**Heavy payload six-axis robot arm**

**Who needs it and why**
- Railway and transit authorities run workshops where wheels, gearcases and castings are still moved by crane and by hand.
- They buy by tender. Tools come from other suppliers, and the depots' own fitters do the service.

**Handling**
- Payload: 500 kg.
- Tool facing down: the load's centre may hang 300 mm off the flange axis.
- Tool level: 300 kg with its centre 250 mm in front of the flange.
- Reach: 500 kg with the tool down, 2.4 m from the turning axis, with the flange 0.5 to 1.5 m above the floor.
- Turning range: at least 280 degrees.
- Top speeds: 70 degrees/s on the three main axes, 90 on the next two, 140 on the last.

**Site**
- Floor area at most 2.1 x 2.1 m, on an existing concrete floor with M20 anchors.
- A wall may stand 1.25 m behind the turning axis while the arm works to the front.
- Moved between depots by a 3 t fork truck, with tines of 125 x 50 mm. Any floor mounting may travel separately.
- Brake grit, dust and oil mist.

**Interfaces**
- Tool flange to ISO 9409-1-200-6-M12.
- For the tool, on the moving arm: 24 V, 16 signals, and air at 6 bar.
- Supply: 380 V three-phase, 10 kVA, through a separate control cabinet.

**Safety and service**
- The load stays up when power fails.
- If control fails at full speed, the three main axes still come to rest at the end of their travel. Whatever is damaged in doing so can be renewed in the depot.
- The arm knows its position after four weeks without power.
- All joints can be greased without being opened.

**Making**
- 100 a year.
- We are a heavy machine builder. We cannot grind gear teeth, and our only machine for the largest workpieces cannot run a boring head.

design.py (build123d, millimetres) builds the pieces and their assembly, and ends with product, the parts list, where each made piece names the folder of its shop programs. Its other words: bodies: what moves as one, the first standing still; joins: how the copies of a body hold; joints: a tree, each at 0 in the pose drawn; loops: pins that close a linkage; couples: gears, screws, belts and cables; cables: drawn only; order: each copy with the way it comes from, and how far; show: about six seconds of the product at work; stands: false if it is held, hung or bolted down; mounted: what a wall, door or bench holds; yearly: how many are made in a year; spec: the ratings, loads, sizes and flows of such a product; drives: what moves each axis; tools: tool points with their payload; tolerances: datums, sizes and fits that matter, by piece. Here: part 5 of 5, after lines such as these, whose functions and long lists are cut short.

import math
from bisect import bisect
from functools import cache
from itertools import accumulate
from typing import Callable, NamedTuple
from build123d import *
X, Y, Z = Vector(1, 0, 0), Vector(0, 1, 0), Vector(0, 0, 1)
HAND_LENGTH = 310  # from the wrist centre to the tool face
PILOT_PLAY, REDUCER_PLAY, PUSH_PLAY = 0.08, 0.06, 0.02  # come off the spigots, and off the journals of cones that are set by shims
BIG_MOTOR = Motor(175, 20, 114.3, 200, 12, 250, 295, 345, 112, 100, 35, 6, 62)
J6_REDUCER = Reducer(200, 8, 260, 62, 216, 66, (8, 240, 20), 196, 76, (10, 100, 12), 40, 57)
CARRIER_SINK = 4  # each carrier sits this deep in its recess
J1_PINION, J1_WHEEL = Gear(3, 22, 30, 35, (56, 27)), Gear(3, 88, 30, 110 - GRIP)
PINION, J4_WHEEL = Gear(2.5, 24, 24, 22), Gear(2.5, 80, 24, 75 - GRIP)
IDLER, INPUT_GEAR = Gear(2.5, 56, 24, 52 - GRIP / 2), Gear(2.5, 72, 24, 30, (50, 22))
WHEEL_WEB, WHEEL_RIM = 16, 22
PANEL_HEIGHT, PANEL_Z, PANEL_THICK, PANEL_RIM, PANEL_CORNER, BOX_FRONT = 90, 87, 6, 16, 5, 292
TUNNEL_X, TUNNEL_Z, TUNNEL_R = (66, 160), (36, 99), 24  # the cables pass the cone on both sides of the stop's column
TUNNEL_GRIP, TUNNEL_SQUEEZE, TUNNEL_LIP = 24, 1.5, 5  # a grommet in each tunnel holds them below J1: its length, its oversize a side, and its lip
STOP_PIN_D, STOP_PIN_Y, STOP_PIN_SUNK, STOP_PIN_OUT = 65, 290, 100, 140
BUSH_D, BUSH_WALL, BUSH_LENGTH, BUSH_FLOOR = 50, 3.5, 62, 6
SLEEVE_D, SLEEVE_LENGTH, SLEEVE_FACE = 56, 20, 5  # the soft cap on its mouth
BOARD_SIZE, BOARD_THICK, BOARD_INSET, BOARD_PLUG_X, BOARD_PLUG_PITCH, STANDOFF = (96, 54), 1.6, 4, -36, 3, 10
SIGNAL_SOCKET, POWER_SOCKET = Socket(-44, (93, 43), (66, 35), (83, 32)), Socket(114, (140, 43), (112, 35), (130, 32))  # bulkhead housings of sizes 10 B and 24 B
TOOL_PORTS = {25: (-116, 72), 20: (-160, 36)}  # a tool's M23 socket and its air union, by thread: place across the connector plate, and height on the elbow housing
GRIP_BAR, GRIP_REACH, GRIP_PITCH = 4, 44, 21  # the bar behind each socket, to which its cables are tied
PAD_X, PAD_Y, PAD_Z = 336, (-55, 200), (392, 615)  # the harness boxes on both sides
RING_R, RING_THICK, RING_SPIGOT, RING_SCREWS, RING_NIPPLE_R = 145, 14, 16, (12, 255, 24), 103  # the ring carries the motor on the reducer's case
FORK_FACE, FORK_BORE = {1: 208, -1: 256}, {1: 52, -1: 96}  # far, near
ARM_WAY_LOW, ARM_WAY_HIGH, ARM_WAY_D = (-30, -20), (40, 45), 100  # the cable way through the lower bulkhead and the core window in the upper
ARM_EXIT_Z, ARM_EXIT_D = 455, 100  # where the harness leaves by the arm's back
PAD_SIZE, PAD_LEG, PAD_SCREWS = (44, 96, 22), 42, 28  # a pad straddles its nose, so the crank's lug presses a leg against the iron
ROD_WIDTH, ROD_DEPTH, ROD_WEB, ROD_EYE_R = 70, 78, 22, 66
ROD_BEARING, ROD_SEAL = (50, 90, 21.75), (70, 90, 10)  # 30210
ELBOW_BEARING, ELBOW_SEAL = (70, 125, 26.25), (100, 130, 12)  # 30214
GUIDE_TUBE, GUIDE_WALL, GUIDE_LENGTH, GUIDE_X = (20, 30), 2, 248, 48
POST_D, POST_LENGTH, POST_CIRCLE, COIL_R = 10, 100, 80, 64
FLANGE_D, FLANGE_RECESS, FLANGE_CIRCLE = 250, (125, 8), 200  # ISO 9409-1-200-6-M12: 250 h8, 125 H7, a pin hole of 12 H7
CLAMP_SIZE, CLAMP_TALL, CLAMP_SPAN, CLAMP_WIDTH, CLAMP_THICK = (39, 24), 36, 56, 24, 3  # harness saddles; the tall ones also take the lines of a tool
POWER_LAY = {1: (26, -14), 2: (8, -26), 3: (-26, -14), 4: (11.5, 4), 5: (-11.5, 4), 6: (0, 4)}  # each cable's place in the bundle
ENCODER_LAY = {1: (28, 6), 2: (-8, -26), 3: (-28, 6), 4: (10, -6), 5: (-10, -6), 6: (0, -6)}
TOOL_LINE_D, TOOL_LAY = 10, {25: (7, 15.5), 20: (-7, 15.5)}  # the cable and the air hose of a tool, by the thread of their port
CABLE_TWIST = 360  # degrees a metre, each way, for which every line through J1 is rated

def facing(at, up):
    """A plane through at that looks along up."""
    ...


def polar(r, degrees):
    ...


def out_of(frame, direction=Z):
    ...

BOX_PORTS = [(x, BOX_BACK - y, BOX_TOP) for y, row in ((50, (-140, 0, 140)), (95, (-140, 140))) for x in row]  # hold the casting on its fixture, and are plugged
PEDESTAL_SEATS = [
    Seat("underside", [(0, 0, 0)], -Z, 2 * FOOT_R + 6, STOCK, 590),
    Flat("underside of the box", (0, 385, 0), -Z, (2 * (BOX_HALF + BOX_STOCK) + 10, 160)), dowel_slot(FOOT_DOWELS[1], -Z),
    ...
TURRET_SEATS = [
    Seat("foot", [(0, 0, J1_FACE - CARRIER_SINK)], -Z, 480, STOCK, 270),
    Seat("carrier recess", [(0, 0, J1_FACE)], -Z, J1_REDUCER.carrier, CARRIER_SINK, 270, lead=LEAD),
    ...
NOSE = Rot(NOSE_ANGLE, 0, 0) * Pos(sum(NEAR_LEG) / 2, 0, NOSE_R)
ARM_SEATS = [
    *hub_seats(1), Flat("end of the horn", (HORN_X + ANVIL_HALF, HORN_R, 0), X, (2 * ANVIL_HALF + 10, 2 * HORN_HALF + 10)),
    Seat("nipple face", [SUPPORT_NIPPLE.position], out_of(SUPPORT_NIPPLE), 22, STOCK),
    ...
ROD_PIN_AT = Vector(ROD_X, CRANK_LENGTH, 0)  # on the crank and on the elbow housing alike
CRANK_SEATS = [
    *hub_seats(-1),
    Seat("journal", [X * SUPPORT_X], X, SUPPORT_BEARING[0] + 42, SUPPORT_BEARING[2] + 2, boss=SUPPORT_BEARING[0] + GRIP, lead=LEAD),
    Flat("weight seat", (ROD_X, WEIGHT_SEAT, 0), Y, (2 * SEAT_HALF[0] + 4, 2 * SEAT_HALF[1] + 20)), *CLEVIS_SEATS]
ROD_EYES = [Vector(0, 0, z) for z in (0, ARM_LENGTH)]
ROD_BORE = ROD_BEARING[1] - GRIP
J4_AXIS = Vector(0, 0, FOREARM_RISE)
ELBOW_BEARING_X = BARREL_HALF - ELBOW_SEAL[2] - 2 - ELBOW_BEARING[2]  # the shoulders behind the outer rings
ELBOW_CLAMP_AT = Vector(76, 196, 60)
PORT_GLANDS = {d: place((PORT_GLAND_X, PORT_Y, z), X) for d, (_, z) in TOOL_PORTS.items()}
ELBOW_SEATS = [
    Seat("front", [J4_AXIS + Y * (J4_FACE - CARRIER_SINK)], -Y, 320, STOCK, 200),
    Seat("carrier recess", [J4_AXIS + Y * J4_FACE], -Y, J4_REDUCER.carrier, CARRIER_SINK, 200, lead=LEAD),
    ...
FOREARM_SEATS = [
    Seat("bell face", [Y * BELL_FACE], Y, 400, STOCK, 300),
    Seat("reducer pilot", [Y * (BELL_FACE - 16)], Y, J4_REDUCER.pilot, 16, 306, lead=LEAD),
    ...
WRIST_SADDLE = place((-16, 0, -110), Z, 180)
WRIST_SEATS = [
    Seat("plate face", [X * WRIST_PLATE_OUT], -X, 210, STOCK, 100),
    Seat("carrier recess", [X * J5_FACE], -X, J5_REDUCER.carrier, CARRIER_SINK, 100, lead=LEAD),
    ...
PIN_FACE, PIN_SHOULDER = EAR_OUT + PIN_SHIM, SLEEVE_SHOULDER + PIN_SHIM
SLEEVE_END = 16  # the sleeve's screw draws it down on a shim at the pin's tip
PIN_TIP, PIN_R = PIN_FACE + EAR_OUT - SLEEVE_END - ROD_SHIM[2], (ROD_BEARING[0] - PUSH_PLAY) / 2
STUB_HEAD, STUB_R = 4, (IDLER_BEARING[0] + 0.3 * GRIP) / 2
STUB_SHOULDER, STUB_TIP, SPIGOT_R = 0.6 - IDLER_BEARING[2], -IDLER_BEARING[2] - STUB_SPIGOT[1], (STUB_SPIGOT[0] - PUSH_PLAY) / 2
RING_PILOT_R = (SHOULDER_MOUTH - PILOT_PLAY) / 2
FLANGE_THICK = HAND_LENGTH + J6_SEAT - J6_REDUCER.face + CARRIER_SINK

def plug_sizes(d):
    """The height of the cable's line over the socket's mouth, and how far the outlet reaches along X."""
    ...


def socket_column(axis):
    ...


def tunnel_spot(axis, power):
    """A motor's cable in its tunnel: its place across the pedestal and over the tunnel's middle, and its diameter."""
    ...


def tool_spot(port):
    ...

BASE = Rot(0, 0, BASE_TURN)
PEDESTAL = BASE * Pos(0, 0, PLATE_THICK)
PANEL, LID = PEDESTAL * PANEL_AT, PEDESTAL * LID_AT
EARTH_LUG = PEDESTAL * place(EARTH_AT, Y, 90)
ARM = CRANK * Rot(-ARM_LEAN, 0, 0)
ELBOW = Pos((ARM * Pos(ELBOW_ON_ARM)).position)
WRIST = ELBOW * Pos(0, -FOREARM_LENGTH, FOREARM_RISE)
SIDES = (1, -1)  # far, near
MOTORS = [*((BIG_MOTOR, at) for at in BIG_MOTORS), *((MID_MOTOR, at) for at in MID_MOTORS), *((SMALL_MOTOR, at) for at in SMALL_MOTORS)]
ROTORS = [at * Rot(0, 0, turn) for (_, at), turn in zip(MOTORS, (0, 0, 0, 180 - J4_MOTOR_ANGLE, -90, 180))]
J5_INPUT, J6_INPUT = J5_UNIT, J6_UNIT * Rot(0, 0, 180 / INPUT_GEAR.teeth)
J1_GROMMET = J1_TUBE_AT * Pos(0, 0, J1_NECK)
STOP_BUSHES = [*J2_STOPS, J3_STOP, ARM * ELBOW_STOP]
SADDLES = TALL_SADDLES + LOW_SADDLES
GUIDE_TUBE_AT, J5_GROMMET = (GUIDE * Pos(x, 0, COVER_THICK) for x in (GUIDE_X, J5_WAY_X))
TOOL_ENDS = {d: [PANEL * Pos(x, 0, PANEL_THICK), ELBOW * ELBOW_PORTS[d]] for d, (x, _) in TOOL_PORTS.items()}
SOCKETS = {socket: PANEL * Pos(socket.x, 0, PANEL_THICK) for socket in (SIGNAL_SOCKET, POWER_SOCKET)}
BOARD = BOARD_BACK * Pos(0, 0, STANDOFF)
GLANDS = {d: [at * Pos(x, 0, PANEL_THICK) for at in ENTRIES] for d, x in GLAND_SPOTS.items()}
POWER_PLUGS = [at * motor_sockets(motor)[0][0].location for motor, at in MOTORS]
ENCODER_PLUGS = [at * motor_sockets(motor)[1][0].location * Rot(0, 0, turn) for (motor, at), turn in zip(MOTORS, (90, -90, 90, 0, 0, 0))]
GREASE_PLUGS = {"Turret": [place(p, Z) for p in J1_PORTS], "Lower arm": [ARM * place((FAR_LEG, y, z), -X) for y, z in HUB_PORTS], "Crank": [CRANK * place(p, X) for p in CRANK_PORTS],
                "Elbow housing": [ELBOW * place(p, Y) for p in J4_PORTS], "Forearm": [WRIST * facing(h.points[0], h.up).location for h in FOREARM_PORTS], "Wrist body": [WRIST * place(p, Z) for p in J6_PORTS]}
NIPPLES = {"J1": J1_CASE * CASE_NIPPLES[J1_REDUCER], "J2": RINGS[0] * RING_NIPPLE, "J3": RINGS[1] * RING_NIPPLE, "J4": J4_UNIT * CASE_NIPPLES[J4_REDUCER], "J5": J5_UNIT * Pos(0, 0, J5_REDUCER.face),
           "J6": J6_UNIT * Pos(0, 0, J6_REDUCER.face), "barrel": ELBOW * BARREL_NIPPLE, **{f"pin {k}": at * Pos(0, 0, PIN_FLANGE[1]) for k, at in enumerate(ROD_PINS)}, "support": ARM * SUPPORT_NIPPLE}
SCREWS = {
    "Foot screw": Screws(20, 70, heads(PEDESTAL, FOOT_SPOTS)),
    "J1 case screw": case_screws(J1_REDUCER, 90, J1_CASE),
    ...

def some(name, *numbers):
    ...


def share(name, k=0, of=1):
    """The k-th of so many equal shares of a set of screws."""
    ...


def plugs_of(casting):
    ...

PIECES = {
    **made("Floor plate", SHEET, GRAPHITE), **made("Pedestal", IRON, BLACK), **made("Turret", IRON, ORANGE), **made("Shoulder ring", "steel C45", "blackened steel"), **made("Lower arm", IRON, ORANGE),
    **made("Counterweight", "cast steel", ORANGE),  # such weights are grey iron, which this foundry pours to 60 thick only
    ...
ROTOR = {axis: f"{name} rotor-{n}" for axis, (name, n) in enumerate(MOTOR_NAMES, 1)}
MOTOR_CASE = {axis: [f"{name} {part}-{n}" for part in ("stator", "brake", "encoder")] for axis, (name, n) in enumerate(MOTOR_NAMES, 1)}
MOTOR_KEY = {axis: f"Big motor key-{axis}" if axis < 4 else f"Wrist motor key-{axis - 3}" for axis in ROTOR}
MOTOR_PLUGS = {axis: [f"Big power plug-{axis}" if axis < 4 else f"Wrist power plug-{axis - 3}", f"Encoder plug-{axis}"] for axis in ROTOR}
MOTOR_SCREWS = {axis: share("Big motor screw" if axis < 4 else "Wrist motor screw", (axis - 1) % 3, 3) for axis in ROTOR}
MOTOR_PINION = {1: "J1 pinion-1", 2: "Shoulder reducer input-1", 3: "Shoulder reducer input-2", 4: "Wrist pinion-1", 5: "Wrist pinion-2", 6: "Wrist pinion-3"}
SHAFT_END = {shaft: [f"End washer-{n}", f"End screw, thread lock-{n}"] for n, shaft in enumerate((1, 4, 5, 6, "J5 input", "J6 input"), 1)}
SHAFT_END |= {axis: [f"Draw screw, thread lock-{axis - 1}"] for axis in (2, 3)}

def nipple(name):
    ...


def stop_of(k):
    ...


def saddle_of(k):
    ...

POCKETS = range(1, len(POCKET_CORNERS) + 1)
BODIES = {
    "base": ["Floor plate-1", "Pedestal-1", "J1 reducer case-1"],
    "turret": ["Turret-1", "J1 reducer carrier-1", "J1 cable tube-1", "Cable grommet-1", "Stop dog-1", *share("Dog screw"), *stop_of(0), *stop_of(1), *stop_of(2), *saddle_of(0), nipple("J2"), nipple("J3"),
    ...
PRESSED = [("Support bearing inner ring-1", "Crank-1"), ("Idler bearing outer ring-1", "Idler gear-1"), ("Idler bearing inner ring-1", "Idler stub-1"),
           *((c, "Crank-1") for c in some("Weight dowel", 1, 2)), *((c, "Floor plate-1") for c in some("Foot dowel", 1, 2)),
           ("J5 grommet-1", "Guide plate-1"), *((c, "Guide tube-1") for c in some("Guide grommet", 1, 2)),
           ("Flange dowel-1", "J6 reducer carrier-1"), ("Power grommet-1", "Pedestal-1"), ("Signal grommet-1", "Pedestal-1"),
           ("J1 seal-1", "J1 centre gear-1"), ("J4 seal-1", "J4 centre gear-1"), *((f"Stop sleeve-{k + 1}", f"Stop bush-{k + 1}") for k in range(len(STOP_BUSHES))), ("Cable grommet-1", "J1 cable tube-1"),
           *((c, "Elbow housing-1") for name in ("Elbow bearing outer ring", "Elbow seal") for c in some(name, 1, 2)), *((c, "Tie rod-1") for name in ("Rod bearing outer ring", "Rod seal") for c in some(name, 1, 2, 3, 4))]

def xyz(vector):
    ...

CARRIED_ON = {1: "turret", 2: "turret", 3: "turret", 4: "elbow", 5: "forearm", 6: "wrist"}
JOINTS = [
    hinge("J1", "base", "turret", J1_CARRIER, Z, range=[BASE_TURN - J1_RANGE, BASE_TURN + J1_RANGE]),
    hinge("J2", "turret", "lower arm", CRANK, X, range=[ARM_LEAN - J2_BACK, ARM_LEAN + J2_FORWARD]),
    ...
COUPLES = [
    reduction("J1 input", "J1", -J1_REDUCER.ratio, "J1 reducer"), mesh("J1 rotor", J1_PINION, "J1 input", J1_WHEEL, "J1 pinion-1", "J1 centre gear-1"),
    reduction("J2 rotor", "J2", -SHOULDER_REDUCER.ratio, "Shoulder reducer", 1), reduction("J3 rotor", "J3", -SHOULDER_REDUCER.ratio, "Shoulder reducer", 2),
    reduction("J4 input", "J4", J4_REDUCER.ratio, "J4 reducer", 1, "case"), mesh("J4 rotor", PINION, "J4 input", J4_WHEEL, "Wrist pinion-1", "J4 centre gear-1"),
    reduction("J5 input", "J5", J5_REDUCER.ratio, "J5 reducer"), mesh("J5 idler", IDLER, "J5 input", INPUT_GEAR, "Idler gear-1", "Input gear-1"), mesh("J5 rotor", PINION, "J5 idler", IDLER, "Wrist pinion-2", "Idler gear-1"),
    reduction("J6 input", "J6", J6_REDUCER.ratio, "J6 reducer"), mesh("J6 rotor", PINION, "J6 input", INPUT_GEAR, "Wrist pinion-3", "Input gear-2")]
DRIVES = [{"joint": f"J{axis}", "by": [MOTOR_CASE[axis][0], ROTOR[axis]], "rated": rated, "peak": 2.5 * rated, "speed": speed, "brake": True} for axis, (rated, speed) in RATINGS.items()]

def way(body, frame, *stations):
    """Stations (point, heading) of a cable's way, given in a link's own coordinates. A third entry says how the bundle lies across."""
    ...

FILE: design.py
def strand(stations, across, over):
    """One cable of a bundle, which keeps its place beside the others from station to station."""
    side, result = X, []
    for body, point, heading, *given in stations:
        side = given[0] if given else (side - heading * side.dot(heading)).normalized()
        result.append((body, point + side * across + heading.cross(side) * over, heading))
    return result


def into_plug(body, at, d, lead):
    line, reach = plug_sizes(d)
    return way(body, at, ((reach + lead, 0, line), -X), ((reach, 0, line), -X))


def from_socket(socket, x, y):
    return way("base", SOCKETS[socket], ((x, y, -14), -Z), ((x, y, -GRIP_REACH), -Z))


def under_saddle(body, k):
    return way(body, SADDLES[k], *(((0, y, CLAMP_SIZE[1] / 2), -Y, X) for y in (16, -16)))


def in_tunnel(x, z):
    return way("base", PEDESTAL, *(((x, BOX_FRONT + y, sum(TUNNEL_Z) / 2 + z), -Y) for y in (TUNNEL_LIP, -TUNNEL_GRIP)))


def arch(station, x, y):
    """A half circle from a station where the cable rises, to where it comes down at x, y."""
    body, start, *_ = station
    span = Vector(x, y, start.Z) - start
    return way(body, Pos(start), ((span + Z * span.length) / 2, span), (span, -Z))


def coil(body, *angles):
    """Stations of the helix that runs from the guide tube to the wrist's saddle."""
    lead = (WRIST_SADDLE.position.X - GUIDE_X) / 950
    return way(body, WRIST, *(((GUIDE_X + lead * (angle - 40), *polar(COIL_R, angle)), (math.degrees(lead), *polar(COIL_R, angle + 90)), -X) for angle in angles))


# Across J1 the lines lie loose and untied, from the grommets in the pedestal to the one on the tube's neck. They are laid without twist with J1 in the middle of its range.
BASE_WAY = way("base", BASE, ((0, 90, 76), -Y, X), ((0, 0, 160), Z)) + way("turret", J1_GROMMET, (-Z * 16, Z, X), (Z * 8, Z))
ARM_RISE = way("turret", J1_GROMMET, (Z * 40, Z))  # the arm's bundle passes over the cables of J2
# The bundle is clamped on both sides of each joint. It crosses J2 near the axis, and hangs free in the middle of the arm's two holes.
# Behind the elbow it makes a free loop of 660 between saddles that stand 230 to 600 apart.
ARM_WAY = [*ARM_RISE, *arch(ARM_RISE[0], -15, -144), *way("turret", Pos(), ((-15, -144, 600), -Z, X), ((-22, -212, 534), (-0.1, -1, 0))), *under_saddle("turret", 0), *way("turret", Pos(), ((-30, -385, 880), Z)),
           *under_saddle("lower arm", 1), *way("lower arm", ARM, ((*ARM_WAY_LOW, 220), Z), ((0, 49, ARM_EXIT_Z + 9), (0, 0.7, 1))), *under_saddle("lower arm", 2),
           *way("lower arm", ARM, ((60, 290, 850), (0.1, 0, 1))), *way("elbow", ELBOW, ((ELBOW_CLAMP_AT + Vector(0, CLAMP_SIZE[1] / 2, -40)), Z)), *under_saddle("elbow", 3)]
FOREARM_WAY = [*way("elbow", ELBOW, ((10, 290, 170), (-0.6, 1, 0.3)), ((-55, 400, 262), Z), ((-45, 320, 335), (0.15, -1, 0)), ((-4, 140, 276), (0.1, -1, -0.15)), (J4_AXIS + Y * 30, -Y), (J4_AXIS - Y * 200, -Y)),
               *under_saddle("forearm", 4), *way("forearm", WRIST, ((36, 520, 0), -Y))]
# The cables of J6 are set to a coil of 2.6 turns. Over the range of J5 it winds and unwinds by a third of a turn each way, between 120 and 165 across.
# From its saddle they go on low over the deck, where the forearm never comes.
WRIST_WAY = [*way("forearm", GUIDE_TUBE_AT, (-Z * 20, Z, -X), (Z * (GUIDE_LENGTH + 4), Z)), *coil("forearm", *range(40, 466, 85)), *coil("wrist", *range(615, 871, 85)),
             *way("wrist", WRIST, ((-13, -76, -36), -Z)), *under_saddle("wrist", 5), *way("wrist", WRIST, ((58, 82, -100), (1, 0.4, 0.1)), ((120, 126, -20), Z))]


def motor_cable(axis, power):
    big, lay = power and axis < 4, (POWER_LAY if power else ENCODER_LAY)[axis]
    (across, row, d), socket = tunnel_spot(axis, power), POWER_SOCKET if power else SIGNAL_SOCKET
    shared = BASE_WAY + (ARM_WAY if axis > 3 else []) + (FOREARM_WAY if axis > 4 else []) + (WRIST_WAY if axis > 5 else [])
    stations = from_socket(socket, GRIP_PITCH * socket_column(axis), row) + in_tunnel(across, row) + strand(shared, *lay)
    if axis == 1 and power:
        stations += arch(stations[-1], 35, 130) + way("turret", Pos(), ((35, 130, 587), -Z), ((100, 130, 522), X))
    elif axis == 1:
        stations += way("turret", Pos(), ((56, 52, 736), (0.6, 1, 0)))
    elif axis < 4:  # they come down again, keep under the swing of the crank's lug, and climb the side wall
        side, (_, y, z) = SIDES[axis - 2], GLANDS[25 if power else 16][axis - 2].position
        stations += arch(stations[-1], side * 70, y + 30) + way("turret", Pos(), ((side * 70, y + 30, z - 85), -Z))
        stations += way("turret", Pos(), ((side * 145, y + 44, z - 160), (side, 0.2, 0)), ((side * 205, y + 50, z - 150), (side, 0, 0.3)), ((side * 256, y + 5, z - 48), (0, -0.2, 1)),
                        ((side * 304, y, z), X * side), ((side * (PAD_X + 40), y, z), X * side), ((side * 440, -270, 750), (0, -1, 0.8)) if power else ((side * 600, -440, 790), (side, -0.4, 0.6)))
    stations += into_plug(CARRIED_ON[axis], (POWER_PLUGS if power else ENCODER_PLUGS)[axis - 1], 28 if big else 17, 50 if axis == 5 else 12)
    return robot_line("servo cable" if power else "encoder cable", d, stations)


def tool_line(kind, port, back):
    """From the connector plate to the elbow housing. back: how far its fittings reach behind their seats."""
    base, elbow = TOOL_ENDS[port]
    (across, row, d), z = tool_spot(port), TOOL_PORTS[port][1]
    return robot_line(kind, d, [*way("base", base, (-Z * back, -Z)), *in_tunnel(across, row), *strand(BASE_WAY + ARM_WAY, *TOOL_LAY[port]), *way("elbow", ELBOW, ((60, 295, 104 + z / 2), (-0.3, 1, 0))),
                                *way("elbow", ELBOW * PORT_GLANDS[port], (Z * 36, -Z)), *way("elbow", elbow, (-Z * back, Z))])


def backup_pair(k):
    """Runs on from the signal socket to its two poles of the battery board's plug."""
    across = BOARD_PLUG_PITCH * (3 - k)
    return cable(2, [*way("base", SOCKETS[SIGNAL_SOCKET], ((3 * across, 13, -14), -Z)), *way("base", PANEL, ((-110, 16 + across, -26), -X)), *way("base", BOARD, ((BOARD_PLUG_X, across, 10), -Z))])


def cable(d, stations):
    return {"d": d, "finish": "black rubber", "through": [[body, xyz(point), xyz(heading)] for body, point, heading in stations]}


def robot_line(kind, d, stations):
    return {"name": f"torsion-rated robot {kind}, PUR, +-{CABLE_TWIST} degrees a metre", **cable(d, stations)}


EARTH_LEAD = from_socket(POWER_SOCKET, 44, -10) + way("base", EARTH_LUG, ((55, 0, 40), -Z), ((26.5, 0, 3.4), -X))


# ---------------------------------------------------------------- Order of assembly
def put(copies_, come_from, travel):
    return {"put": [copies_] if isinstance(copies_, str) else copies_, "from": xyz(come_from), "travel": travel}


def screw_in(name, come_from, k=0, of=1):
    return put(share(name, k, of), come_from, SCREWS[name].length + 5)


def aside(name, steps, come_from, travel):
    return [{"group": name, "steps": steps}, put(f"@{name}", come_from, travel)]


def reducer(name, n=1):
    return [f"{name} {part}-{n}" for part in ("case", "carrier", "input")]


def bearing(name, n=1):
    return [f"{name} outer ring-{n}", f"{name} inner ring-{n}"]


def key_on(key, gear, end, frame):
    """A key, then the gear and what draws it on."""
    tip = -out_of(frame)
    return [put(key, out_of(frame, X), 12), put(gear, tip, 65), *(put(part, tip, 95) for part in end)]


def fit_motor(axis, travel):
    back = out_of(MOTORS[axis - 1][1])
    steps = [{"put": [*MOTOR_CASE[axis], ROTOR[axis]]}, *key_on(MOTOR_KEY[axis], MOTOR_PINION[axis], SHAFT_END[axis], ROTORS[axis - 1])]
    return [*aside(f"J{axis} motor", steps, back, travel), put(MOTOR_SCREWS[axis], back, 45)]


def plug_in(*axes):
    return [put(plug, out_of(at[axis - 1]), 14) for axis in axes for plug, at in zip(MOTOR_PLUGS[axis], (POWER_PLUGS, ENCODER_PLUGS))]


def plug_ports(casting):
    return [put(plug, out_of(at), 12) for plug, at in zip(plugs_of(casting), GREASE_PLUGS[casting])]


def fit_nipple(name, travel=12):
    return put(nipple(name), out_of(NIPPLES[name]), travel)


def fit_stop(k):
    return [put(copy, out_of(STOP_BUSHES[k]), travel) for copy, travel in zip(stop_of(k), (10, BUSH_LENGTH + 20, SLEEVE_LENGTH))]


def fit_saddle(k, travel=42, sideways=None):
    liner, saddle, *fixings = saddle_of(k)
    steps = [put(part, out_of(SADDLES[k]), travel) for part in (liner, saddle, fixings)]
    if sideways:
        steps[1] = {"put": [saddle], "path": [xyz(out_of(SADDLES[k]) * travel), xyz(sideways), xyz(out_of(SADDLES[k]) * 250)]}
    return steps


def fit_turret_saddle():
    """The neck of the J1 tube stands behind it, so its parts come in from the front, over the turret's lip."""
    liner, saddle, *fixings = saddle_of(0)
    return [{"put": parts, "path": [xyz(Y * 42), xyz(Z * 110), xyz(-Y * 400)]} for parts in ([liner], [saddle], fixings)]


def fit_shoulder(k):
    out = X * SIDES[k]
    return [put(reducer("Shoulder reducer", k + 1)[:2], out, 160), screw_in("Shoulder case screw", out, k, 2), screw_in("Shoulder carrier screw", out, k, 2), put(f"Shoulder ring-{k + 1}", out, 30), screw_in("Ring screw", out, k, 2),
            fit_nipple(f"J{k + 2}"), *fit_motor(k + 2, 150)]


def fit_glands(k):
    out = X * SIDES[k]
    return [put(f"Gland plate-{k + 1}", out, 15), screw_in("Gland plate screw", out, k, 2), put([f"Power gland-{k + 1}", f"Encoder gland-{k + 1}"], out, 15)]


def fit_trunnion(k, name):
    out = X * SIDES[k]
    return [*aside(name.lower(), [{"put": [f"{name}-1"]}, put(f"Elbow shim-{k + 1}", -out, 30)], out, 180), screw_in("Trunnion screw", out, k, 2)]


def pin_rod(k):
    return [*aside(f"rod pin {k + 1}", [{"put": [f"Rod pin-{k + 1}"]}, put(f"Pin shim-{k + 1}", X, 130)], -X, 130),
            screw_in("Pin screw", -X, k, 2), put(f"Rod shim-{k + 1}", X, 30), put(f"Pin sleeve-{k + 1}", X, 50), screw_in("Sleeve screw", X, k, 2), fit_nipple(f"pin {k}")]


ALONG_ARM, REAR, FAR = out_of(ARM), out_of(PANEL), out_of(LID)
ORDER = [
    {"put": ["Floor plate-1"]}, screw_in("Levelling screw", Z), put(some("Foot dowel", 1, 2), Z, 20), put("Pedestal-1", Z, 60), screw_in("Foot screw", Z), put(some("Blanking plug", *range(1, len(BOX_PORTS) + 1)), Z, 12),
    put("Stop pin-1", Z, STOP_PIN_SUNK + 10), put("Stop pin screw-1", REAR, 140), put(reducer("J1 reducer"), Z, 200), screw_in("J1 case screw", Z), fit_nipple("J1"), put("J1 centre gear-1", Z, 30), screw_in("J1 gear screw", Z), put("J1 seal-1", Z, 30),
    *aside("turret", [{"put": ["Turret-1"]}, put("Stop dog-1", -Z, 20), screw_in("Dog screw", -Z)], Z, 140), screw_in("J1 carrier screw", Z), *fit_stop(0), *fit_stop(1), *fit_stop(2), *plug_ports("Turret"),
    put("J1 cable tube-1", Z, 280), screw_in("Tube screw, thread lock", Z, 0, 2), *fit_motor(1, 90),
    *aside("arm and crank", [{"put": ["Lower arm-1"]}, *plug_ports("Lower arm"), fit_nipple("support"), put("Stop pad-1", out_of(ARM * NOSE), PAD_LEG + 5), screw_in("Pad screw", out_of(ARM * NOSE)), *fit_stop(3),
                             *aside("crank", [{"put": ["Crank-1"]}, *plug_ports("Crank"), put(some("Weight dowel", 1, 2), Y, 20), put(bearing("Support bearing"), X, 40)], -X, 80)], (0, *polar(1, 30)), 900),
    *fit_shoulder(0), *fit_shoulder(1),
    *aside("elbow", [{"put": ["Elbow housing-1"]}, *plug_ports("Elbow housing"), fit_nipple("barrel"),
                     *(step for k, s in enumerate(SIDES, 1) for step in (put(bearing("Elbow bearing", k), X * s, 45), put(f"Elbow seal-{k}", X * s, 15)))], ALONG_ARM, 320),
    *fit_trunnion(0, "Far trunnion"), *fit_trunnion(1, "Near trunnion"),
    *aside("tie rod", [{"put": ["Tie rod-1"]}, put(some("Rod circlip", 1, 2), X, 45), *(step for k, s in enumerate(2 * SIDES, 1) for step in (put(bearing("Rod bearing", k), X * s, 40), put(f"Rod seal-{k}", X * s, 15)))], ALONG_ARM, 1200),
    *pin_rod(0), *pin_rod(1), put("Counterweight-1", Y, 60), screw_in("Weight screw", Y),
    *aside("forearm", [
        {"put": ["Forearm-1"]}, *plug_ports("Forearm"), put(reducer("J4 reducer"), Y, 90), screw_in("J4 case screw", Y), fit_nipple("J4", 50), put("J4 centre gear-1", Y, 30), screw_in("J4 gear screw", Y), put("J4 seal-1", Y, 25),
        *aside("J5 reducer", [{"put": reducer("J5 reducer")}, put("Input key-1", out_of(J5_INPUT, X), 12)], X, 200), screw_in("J5 case screw", X), put("Input gear-1", -X, 65), *(put(c, -X, 45) for c in SHAFT_END["J5 input"]), *fit_motor(5, 400),
        *aside("idler", [{"put": ["Idler gear-1"]}, put(bearing("Idler bearing"), -X, 30), put("Idler stub-1", -X, 30)], -X, 45), screw_in("Idler screw", -X),
        put("Teardrop gasket-1", -X, 20), put("Teardrop cover-1", -X, 20), screw_in("Teardrop screw", -X),
        *aside("wrist", [{"put": ["Wrist body-1"]}, *plug_ports("Wrist body"),
                         *aside("J6 reducer", [{"put": reducer("J6 reducer")}, *key_on("Input key-2", "Input gear-2", SHAFT_END["J6 input"], J6_INPUT)], -Z, 90), screw_in("J6 case screw", -Z),
                         put("Flange dowel-1", -Z, 20), fit_nipple("J6"), put("Tool flange-1", -Z, 25), screw_in("Flange screw", -Z), put("Zero plate-2", -X, 10), screw_in("Zero plate screw", -X, 1, 2)], X, 150),
        screw_in("J5 carrier screw", X), fit_nipple("J5", 50), put(some("Coil post", 1, 2, 3, 4), X, 20), *fit_motor(6, 110), put("Zero plate-1", -Y, 10), screw_in("Zero plate screw", -Y, 0, 2)], -Y, 120),
    screw_in("J4 carrier screw", Y), put("J4 cable tube-1", Y, 200), screw_in("Tube screw, thread lock", Y, 1, 2), *fit_motor(4, 80),
    # With the arm complete, each cable is threaded from its motor down to the base, bare end first. Then the harness is closed in, from the wrist downward.
    *plug_in(6, 5), *fit_saddle(5, 28, Y * 80 + X * 10),
    {"group": "cable guide", "steps": [{"put": ["Guide plate-1"]}, put("Guide tube-1", -Y, 10), put("Guide grommet-1", Y, 15), put(["Guide grommet-2", "J5 grommet-1"], -Y, 15)]},
    {"put": ["@cable guide"], "path": [xyz(-Y * 8), xyz(X * 8), xyz(Z * 6), xyz(X * 120)]}, screw_in("Guide screw", -Y), *fit_saddle(4, 200),
    *plug_in(4), put(["Tool socket-2", "Air union-2"], -X, 25), put(some("Tool gland", 1, 2), X, 15), *fit_saddle(3), *fit_saddle(2), *fit_saddle(1), *fit_turret_saddle(),
    *plug_in(3, 2, 1), *fit_glands(0), *fit_glands(1), put("Cable grommet-1", Z, 25),
    # J1 stands on its mastering pin, in the middle of its range, while the lines are combed straight and the pedestal's grommets are pushed home.
    {"put": ["Power grommet-1", "Signal grommet-1"], "path": [xyz(REAR * 80), xyz(Z * (PANEL_Z - sum(TUNNEL_Z) / 2)), xyz(REAR * 120)]}, put("Earth lug-1", REAR, 170), put("Earth screw-1", REAR, 180),
    *aside("connector plate", [{"put": ["Connector plate-1"]}, put(["Signal socket-1", "Power socket-1", "Tool socket-1", "Air union-1"], REAR, 50), screw_in("Socket screw", REAR)], REAR, 60), screw_in("Panel screw", REAR),
    *aside("battery lid", [{"put": ["Battery lid-1"]}, put(some("Standoff", 1, 2, 3, 4), -FAR, 10), put("Battery board-1", -FAR, 10), screw_in("Board screw", -FAR)], FAR, 60), screw_in("Lid screw", FAR),
    *(step for n in POCKETS for step in aside(f"fork pocket {n}", [{"put": [f"Fork pocket plate-{n}"]}, put(f"Fork pocket loop-{n}", -Z, 20)], -Z, 40)), screw_in("Pocket screw", -Z),
    put("Forearm cover-1", -X, 20), screw_in("Hatch screw", -X), *(step for k, s in enumerate(SIDES) for step in (put(f"Harness cover-{k + 1}", X * s, 20), screw_in("Harness cover screw", X * s, k, 2)))]


def fits(*features, datums=(), zone=0.05):
    """Bands on the sizes as drawn. Each axis lies in a zone, which keeps pairs of seats in line and gears on their centres."""
    return {"general": "ISO 2768-mK", **({"datums": [xyz(p) for p in datums]} if datums else {}), "features": [{"at": xyz(at), "d": round(d, 3), "size": band, "position": zone} for at, d, band in features]}


def seat_fits(seats, zone):
    """All bores and journals of a casting, from the recess in which it sits on its reducer."""
    rounds = [(Vector(p) + seat.up * (seat.height / 2), seat.boss or seat.d, "h7" if seat.boss else "H7") for seat in seats if getattr(seat, "lead", 0) for p in seat.points]
    return fits(*rounds, zone=zone, datums=[facing(seat.points[0], seat.up).from_local_coords((dr - seat.d / 2, 0, z)) for seat in seats if seat.name == "carrier recess" for dr, z in ((3, 0), (0, 1.5))])

TOLERANCES = {
    "Pedestal": seat_fits(PEDESTAL_SEATS, 0.15), "Turret": seat_fits(TURRET_SEATS, 0.12), "Lower arm": seat_fits(ARM_SEATS, 0.15), "Crank": seat_fits(CRANK_SEATS, 0.1),
    "Tie rod": fits(*((eye + X * ROD_WIDTH / 4, ROD_BORE, "H6") for eye in ROD_EYES), zone=0.15), "Elbow housing": seat_fits(ELBOW_SEATS, 0.12), "Wrist body": seat_fits(WRIST_SEATS, 0.1),
    "Forearm": seat_fits(FOREARM_SEATS, 0.18),  # at worst its zones leave a pair of gears 0.11 of their 0.24 of backlash
    **{name: fits((Z * WHEEL_WEB / 2, gear.bore, "H6"), zone=0.02)
       for name, gear in (("J1 pinion", J1_PINION), ("Wrist pinion", PINION), ("J1 centre gear", J1_WHEEL), ("J4 centre gear", J4_WHEEL), ("Idler gear", IDLER), ("Input gear", INPUT_GEAR))},
    **{name: fits((-Z * 20, ELBOW_SEAL[0] - PILOT_PLAY, "h6"), (Z * (ELBOW_BEARING_X + 10 - FORK_FACE[s]), ELBOW_BEARING[0] - PUSH_PLAY, "h6")) for name, s in zip(("Far trunnion", "Near trunnion"), SIDES)},
    "Rod pin": fits((-Z * 20, ROD_SEAL[0] - PILOT_PLAY, "h6"), (-Z * (PIN_SHOULDER + 10), 2 * PIN_R, "h6")),
    "Pin sleeve": fits((-Z * 10, ROD_SEAL[0] - PILOT_PLAY, "h6"), (-Z * (SLEEVE_END + 10), 2 * PIN_R + PILOT_PLAY, "H7")),
    "Idler stub": fits((-Z * 10, 2 * STUB_R, "h6"), (Z * (STUB_TIP + 4), 2 * SPIGOT_R, "h6")),
    "Shoulder ring": fits((-Z * RING_SPIGOT / 2, 2 * RING_PILOT_R, "h7"), (Z * RING_THICK / 2, BIG_MOTOR.pilot, "H7")),
    "Tool flange": fits((Z * (FLANGE_THICK - 4), FLANGE_RECESS[0], "H7"), (Z * FLANGE_THICK / 2, FLANGE_D, "h8"), (Z * CARRIER_SINK / 2, J6_REDUCER.carrier, "H7"))}

product = {
    "name": "Heavy six-axis industrial robot arm, 500 kg payload",
    "yearly": 100,
    "pieces": PIECES,
    "bodies": BODIES,
    # The flat joints round the grease rooms, and the screws that pass into them, get liquid sealant, which is left out
    "joins": [*([a, b, "press"] for a, b in PRESSED), *([c, "Tie rod-1", "snap"] for c in some("Rod circlip", 1, 2)),
              *([f"Fork pocket loop-{n}", f"Fork pocket plate-{n}", "weld"] for n in POCKETS), ["Guide tube-1", "Guide plate-1", "weld"]],  # the welds are MAG fillets
    "joints": JOINTS,
    "loops": [{"between": ["tie rod", "elbow"], "at": xyz((ELBOW * Pos(ROD_PIN_AT)).position), "axis": xyz(X)}],
    "couples": COUPLES,
    "drives": DRIVES,
    "tools": [{"on": "Tool flange-1", "at": xyz((WRIST * Pos(0, 0, -HAND_LENGTH)).position), "payload_kg": 500}],
    # The controller stands in a cabinet of its own (380 V three-phase, 10 kVA, to which it caps the total draw), with the breakers and fuses, and ends at the two sockets of the base.
    # Motors: six drives on its 540 V link, through the power socket. J1 to J3 take 18 A (44 A for a second at peak) on 4 x 4 mm2; J4 and J5 take 7 A (18 A) and J6 4.5 A (12 A) on 4 x 1 mm2.
    # Brakes: 24 V from the cabinet, one output each, 1.3 A on J1 to J3 and 0.8 A on J4 to J6, on a pair of 0.75 mm2 in each motor's power cable. They close by spring.
    # Encoders: 5 V, 0.15 A each, with the winding switches, on six shielded cables from the signal socket to the drives' encoder inputs.
    # Each takes six of its 42 poles (supply, data, switch), and its shield is clamped to the grip frame.
    # Backup: 3.6 V, under 1 mA. The fourth pair of each encoder cable passes the signal socket uncut and ends in the battery board's plug; a seventh pair, on two more poles, reports the voltage.
    # Tool: 24 V, 4 A and 16 signals from the cabinet's fused outputs, and air at 6 bar in a 10 x 6.5 hose, from the connector plate to the elbow housing.
    # Earth: 4 mm2 from the power socket to a lug on bare iron in the pedestal, and the fourth core of each power cable to its motor and so to the link that carries it.
    # The stop buttons on cabinet and pendant (two channels) drop both contactors and the brake supply. The arm has no fan.
    # The cables are made for twisting. Each is made up and tested beforehand, with its motor plug at one end and loose crimp contacts at the other.
    # The contacts are clipped into the base sockets last, and the cables tied to the sockets' bars; the ties are left out
    "cables": [*(motor_cable(axis, power) for power in (True, False) for axis in ROTOR), tool_line("tool cable", 25, 10), tool_line("air hose", 20, 18), *map(backup_pair, range(7)), cable(4.5, EARTH_LEAD)],
    "order": ORDER,
    "show": [{"move": {"J1": -35, "J2": 45, "J3": 10, "J5": -10}, "seconds": 1.3}, {"move": {"J2": 70, "J3": 40, "J5": -40, "J6": 90}, "seconds": 1.1}, {"move": {"J2": 30, "J3": 0, "J5": 0}, "seconds": 1.1},
             {"move": {"J1": 60, "J3": -15, "J4": 90, "J5": -140, "J6": -90}, "seconds": 1.6}, {"move": {"J1": 0, "J2": 0, "J3": 0, "J4": 0, "J5": 0, "J6": 0}, "seconds": 1.5}],
    "spec": {"grams": 2460e3 + 1040e3, "volts": 380, "watts": 10000, "mates": [["Tool flange-1", f"PCD {FLANGE_CIRCLE}"]]},
    "tolerances": TOLERANCES,
    "stands": False,
    "mounted": ["Floor plate-1"]}
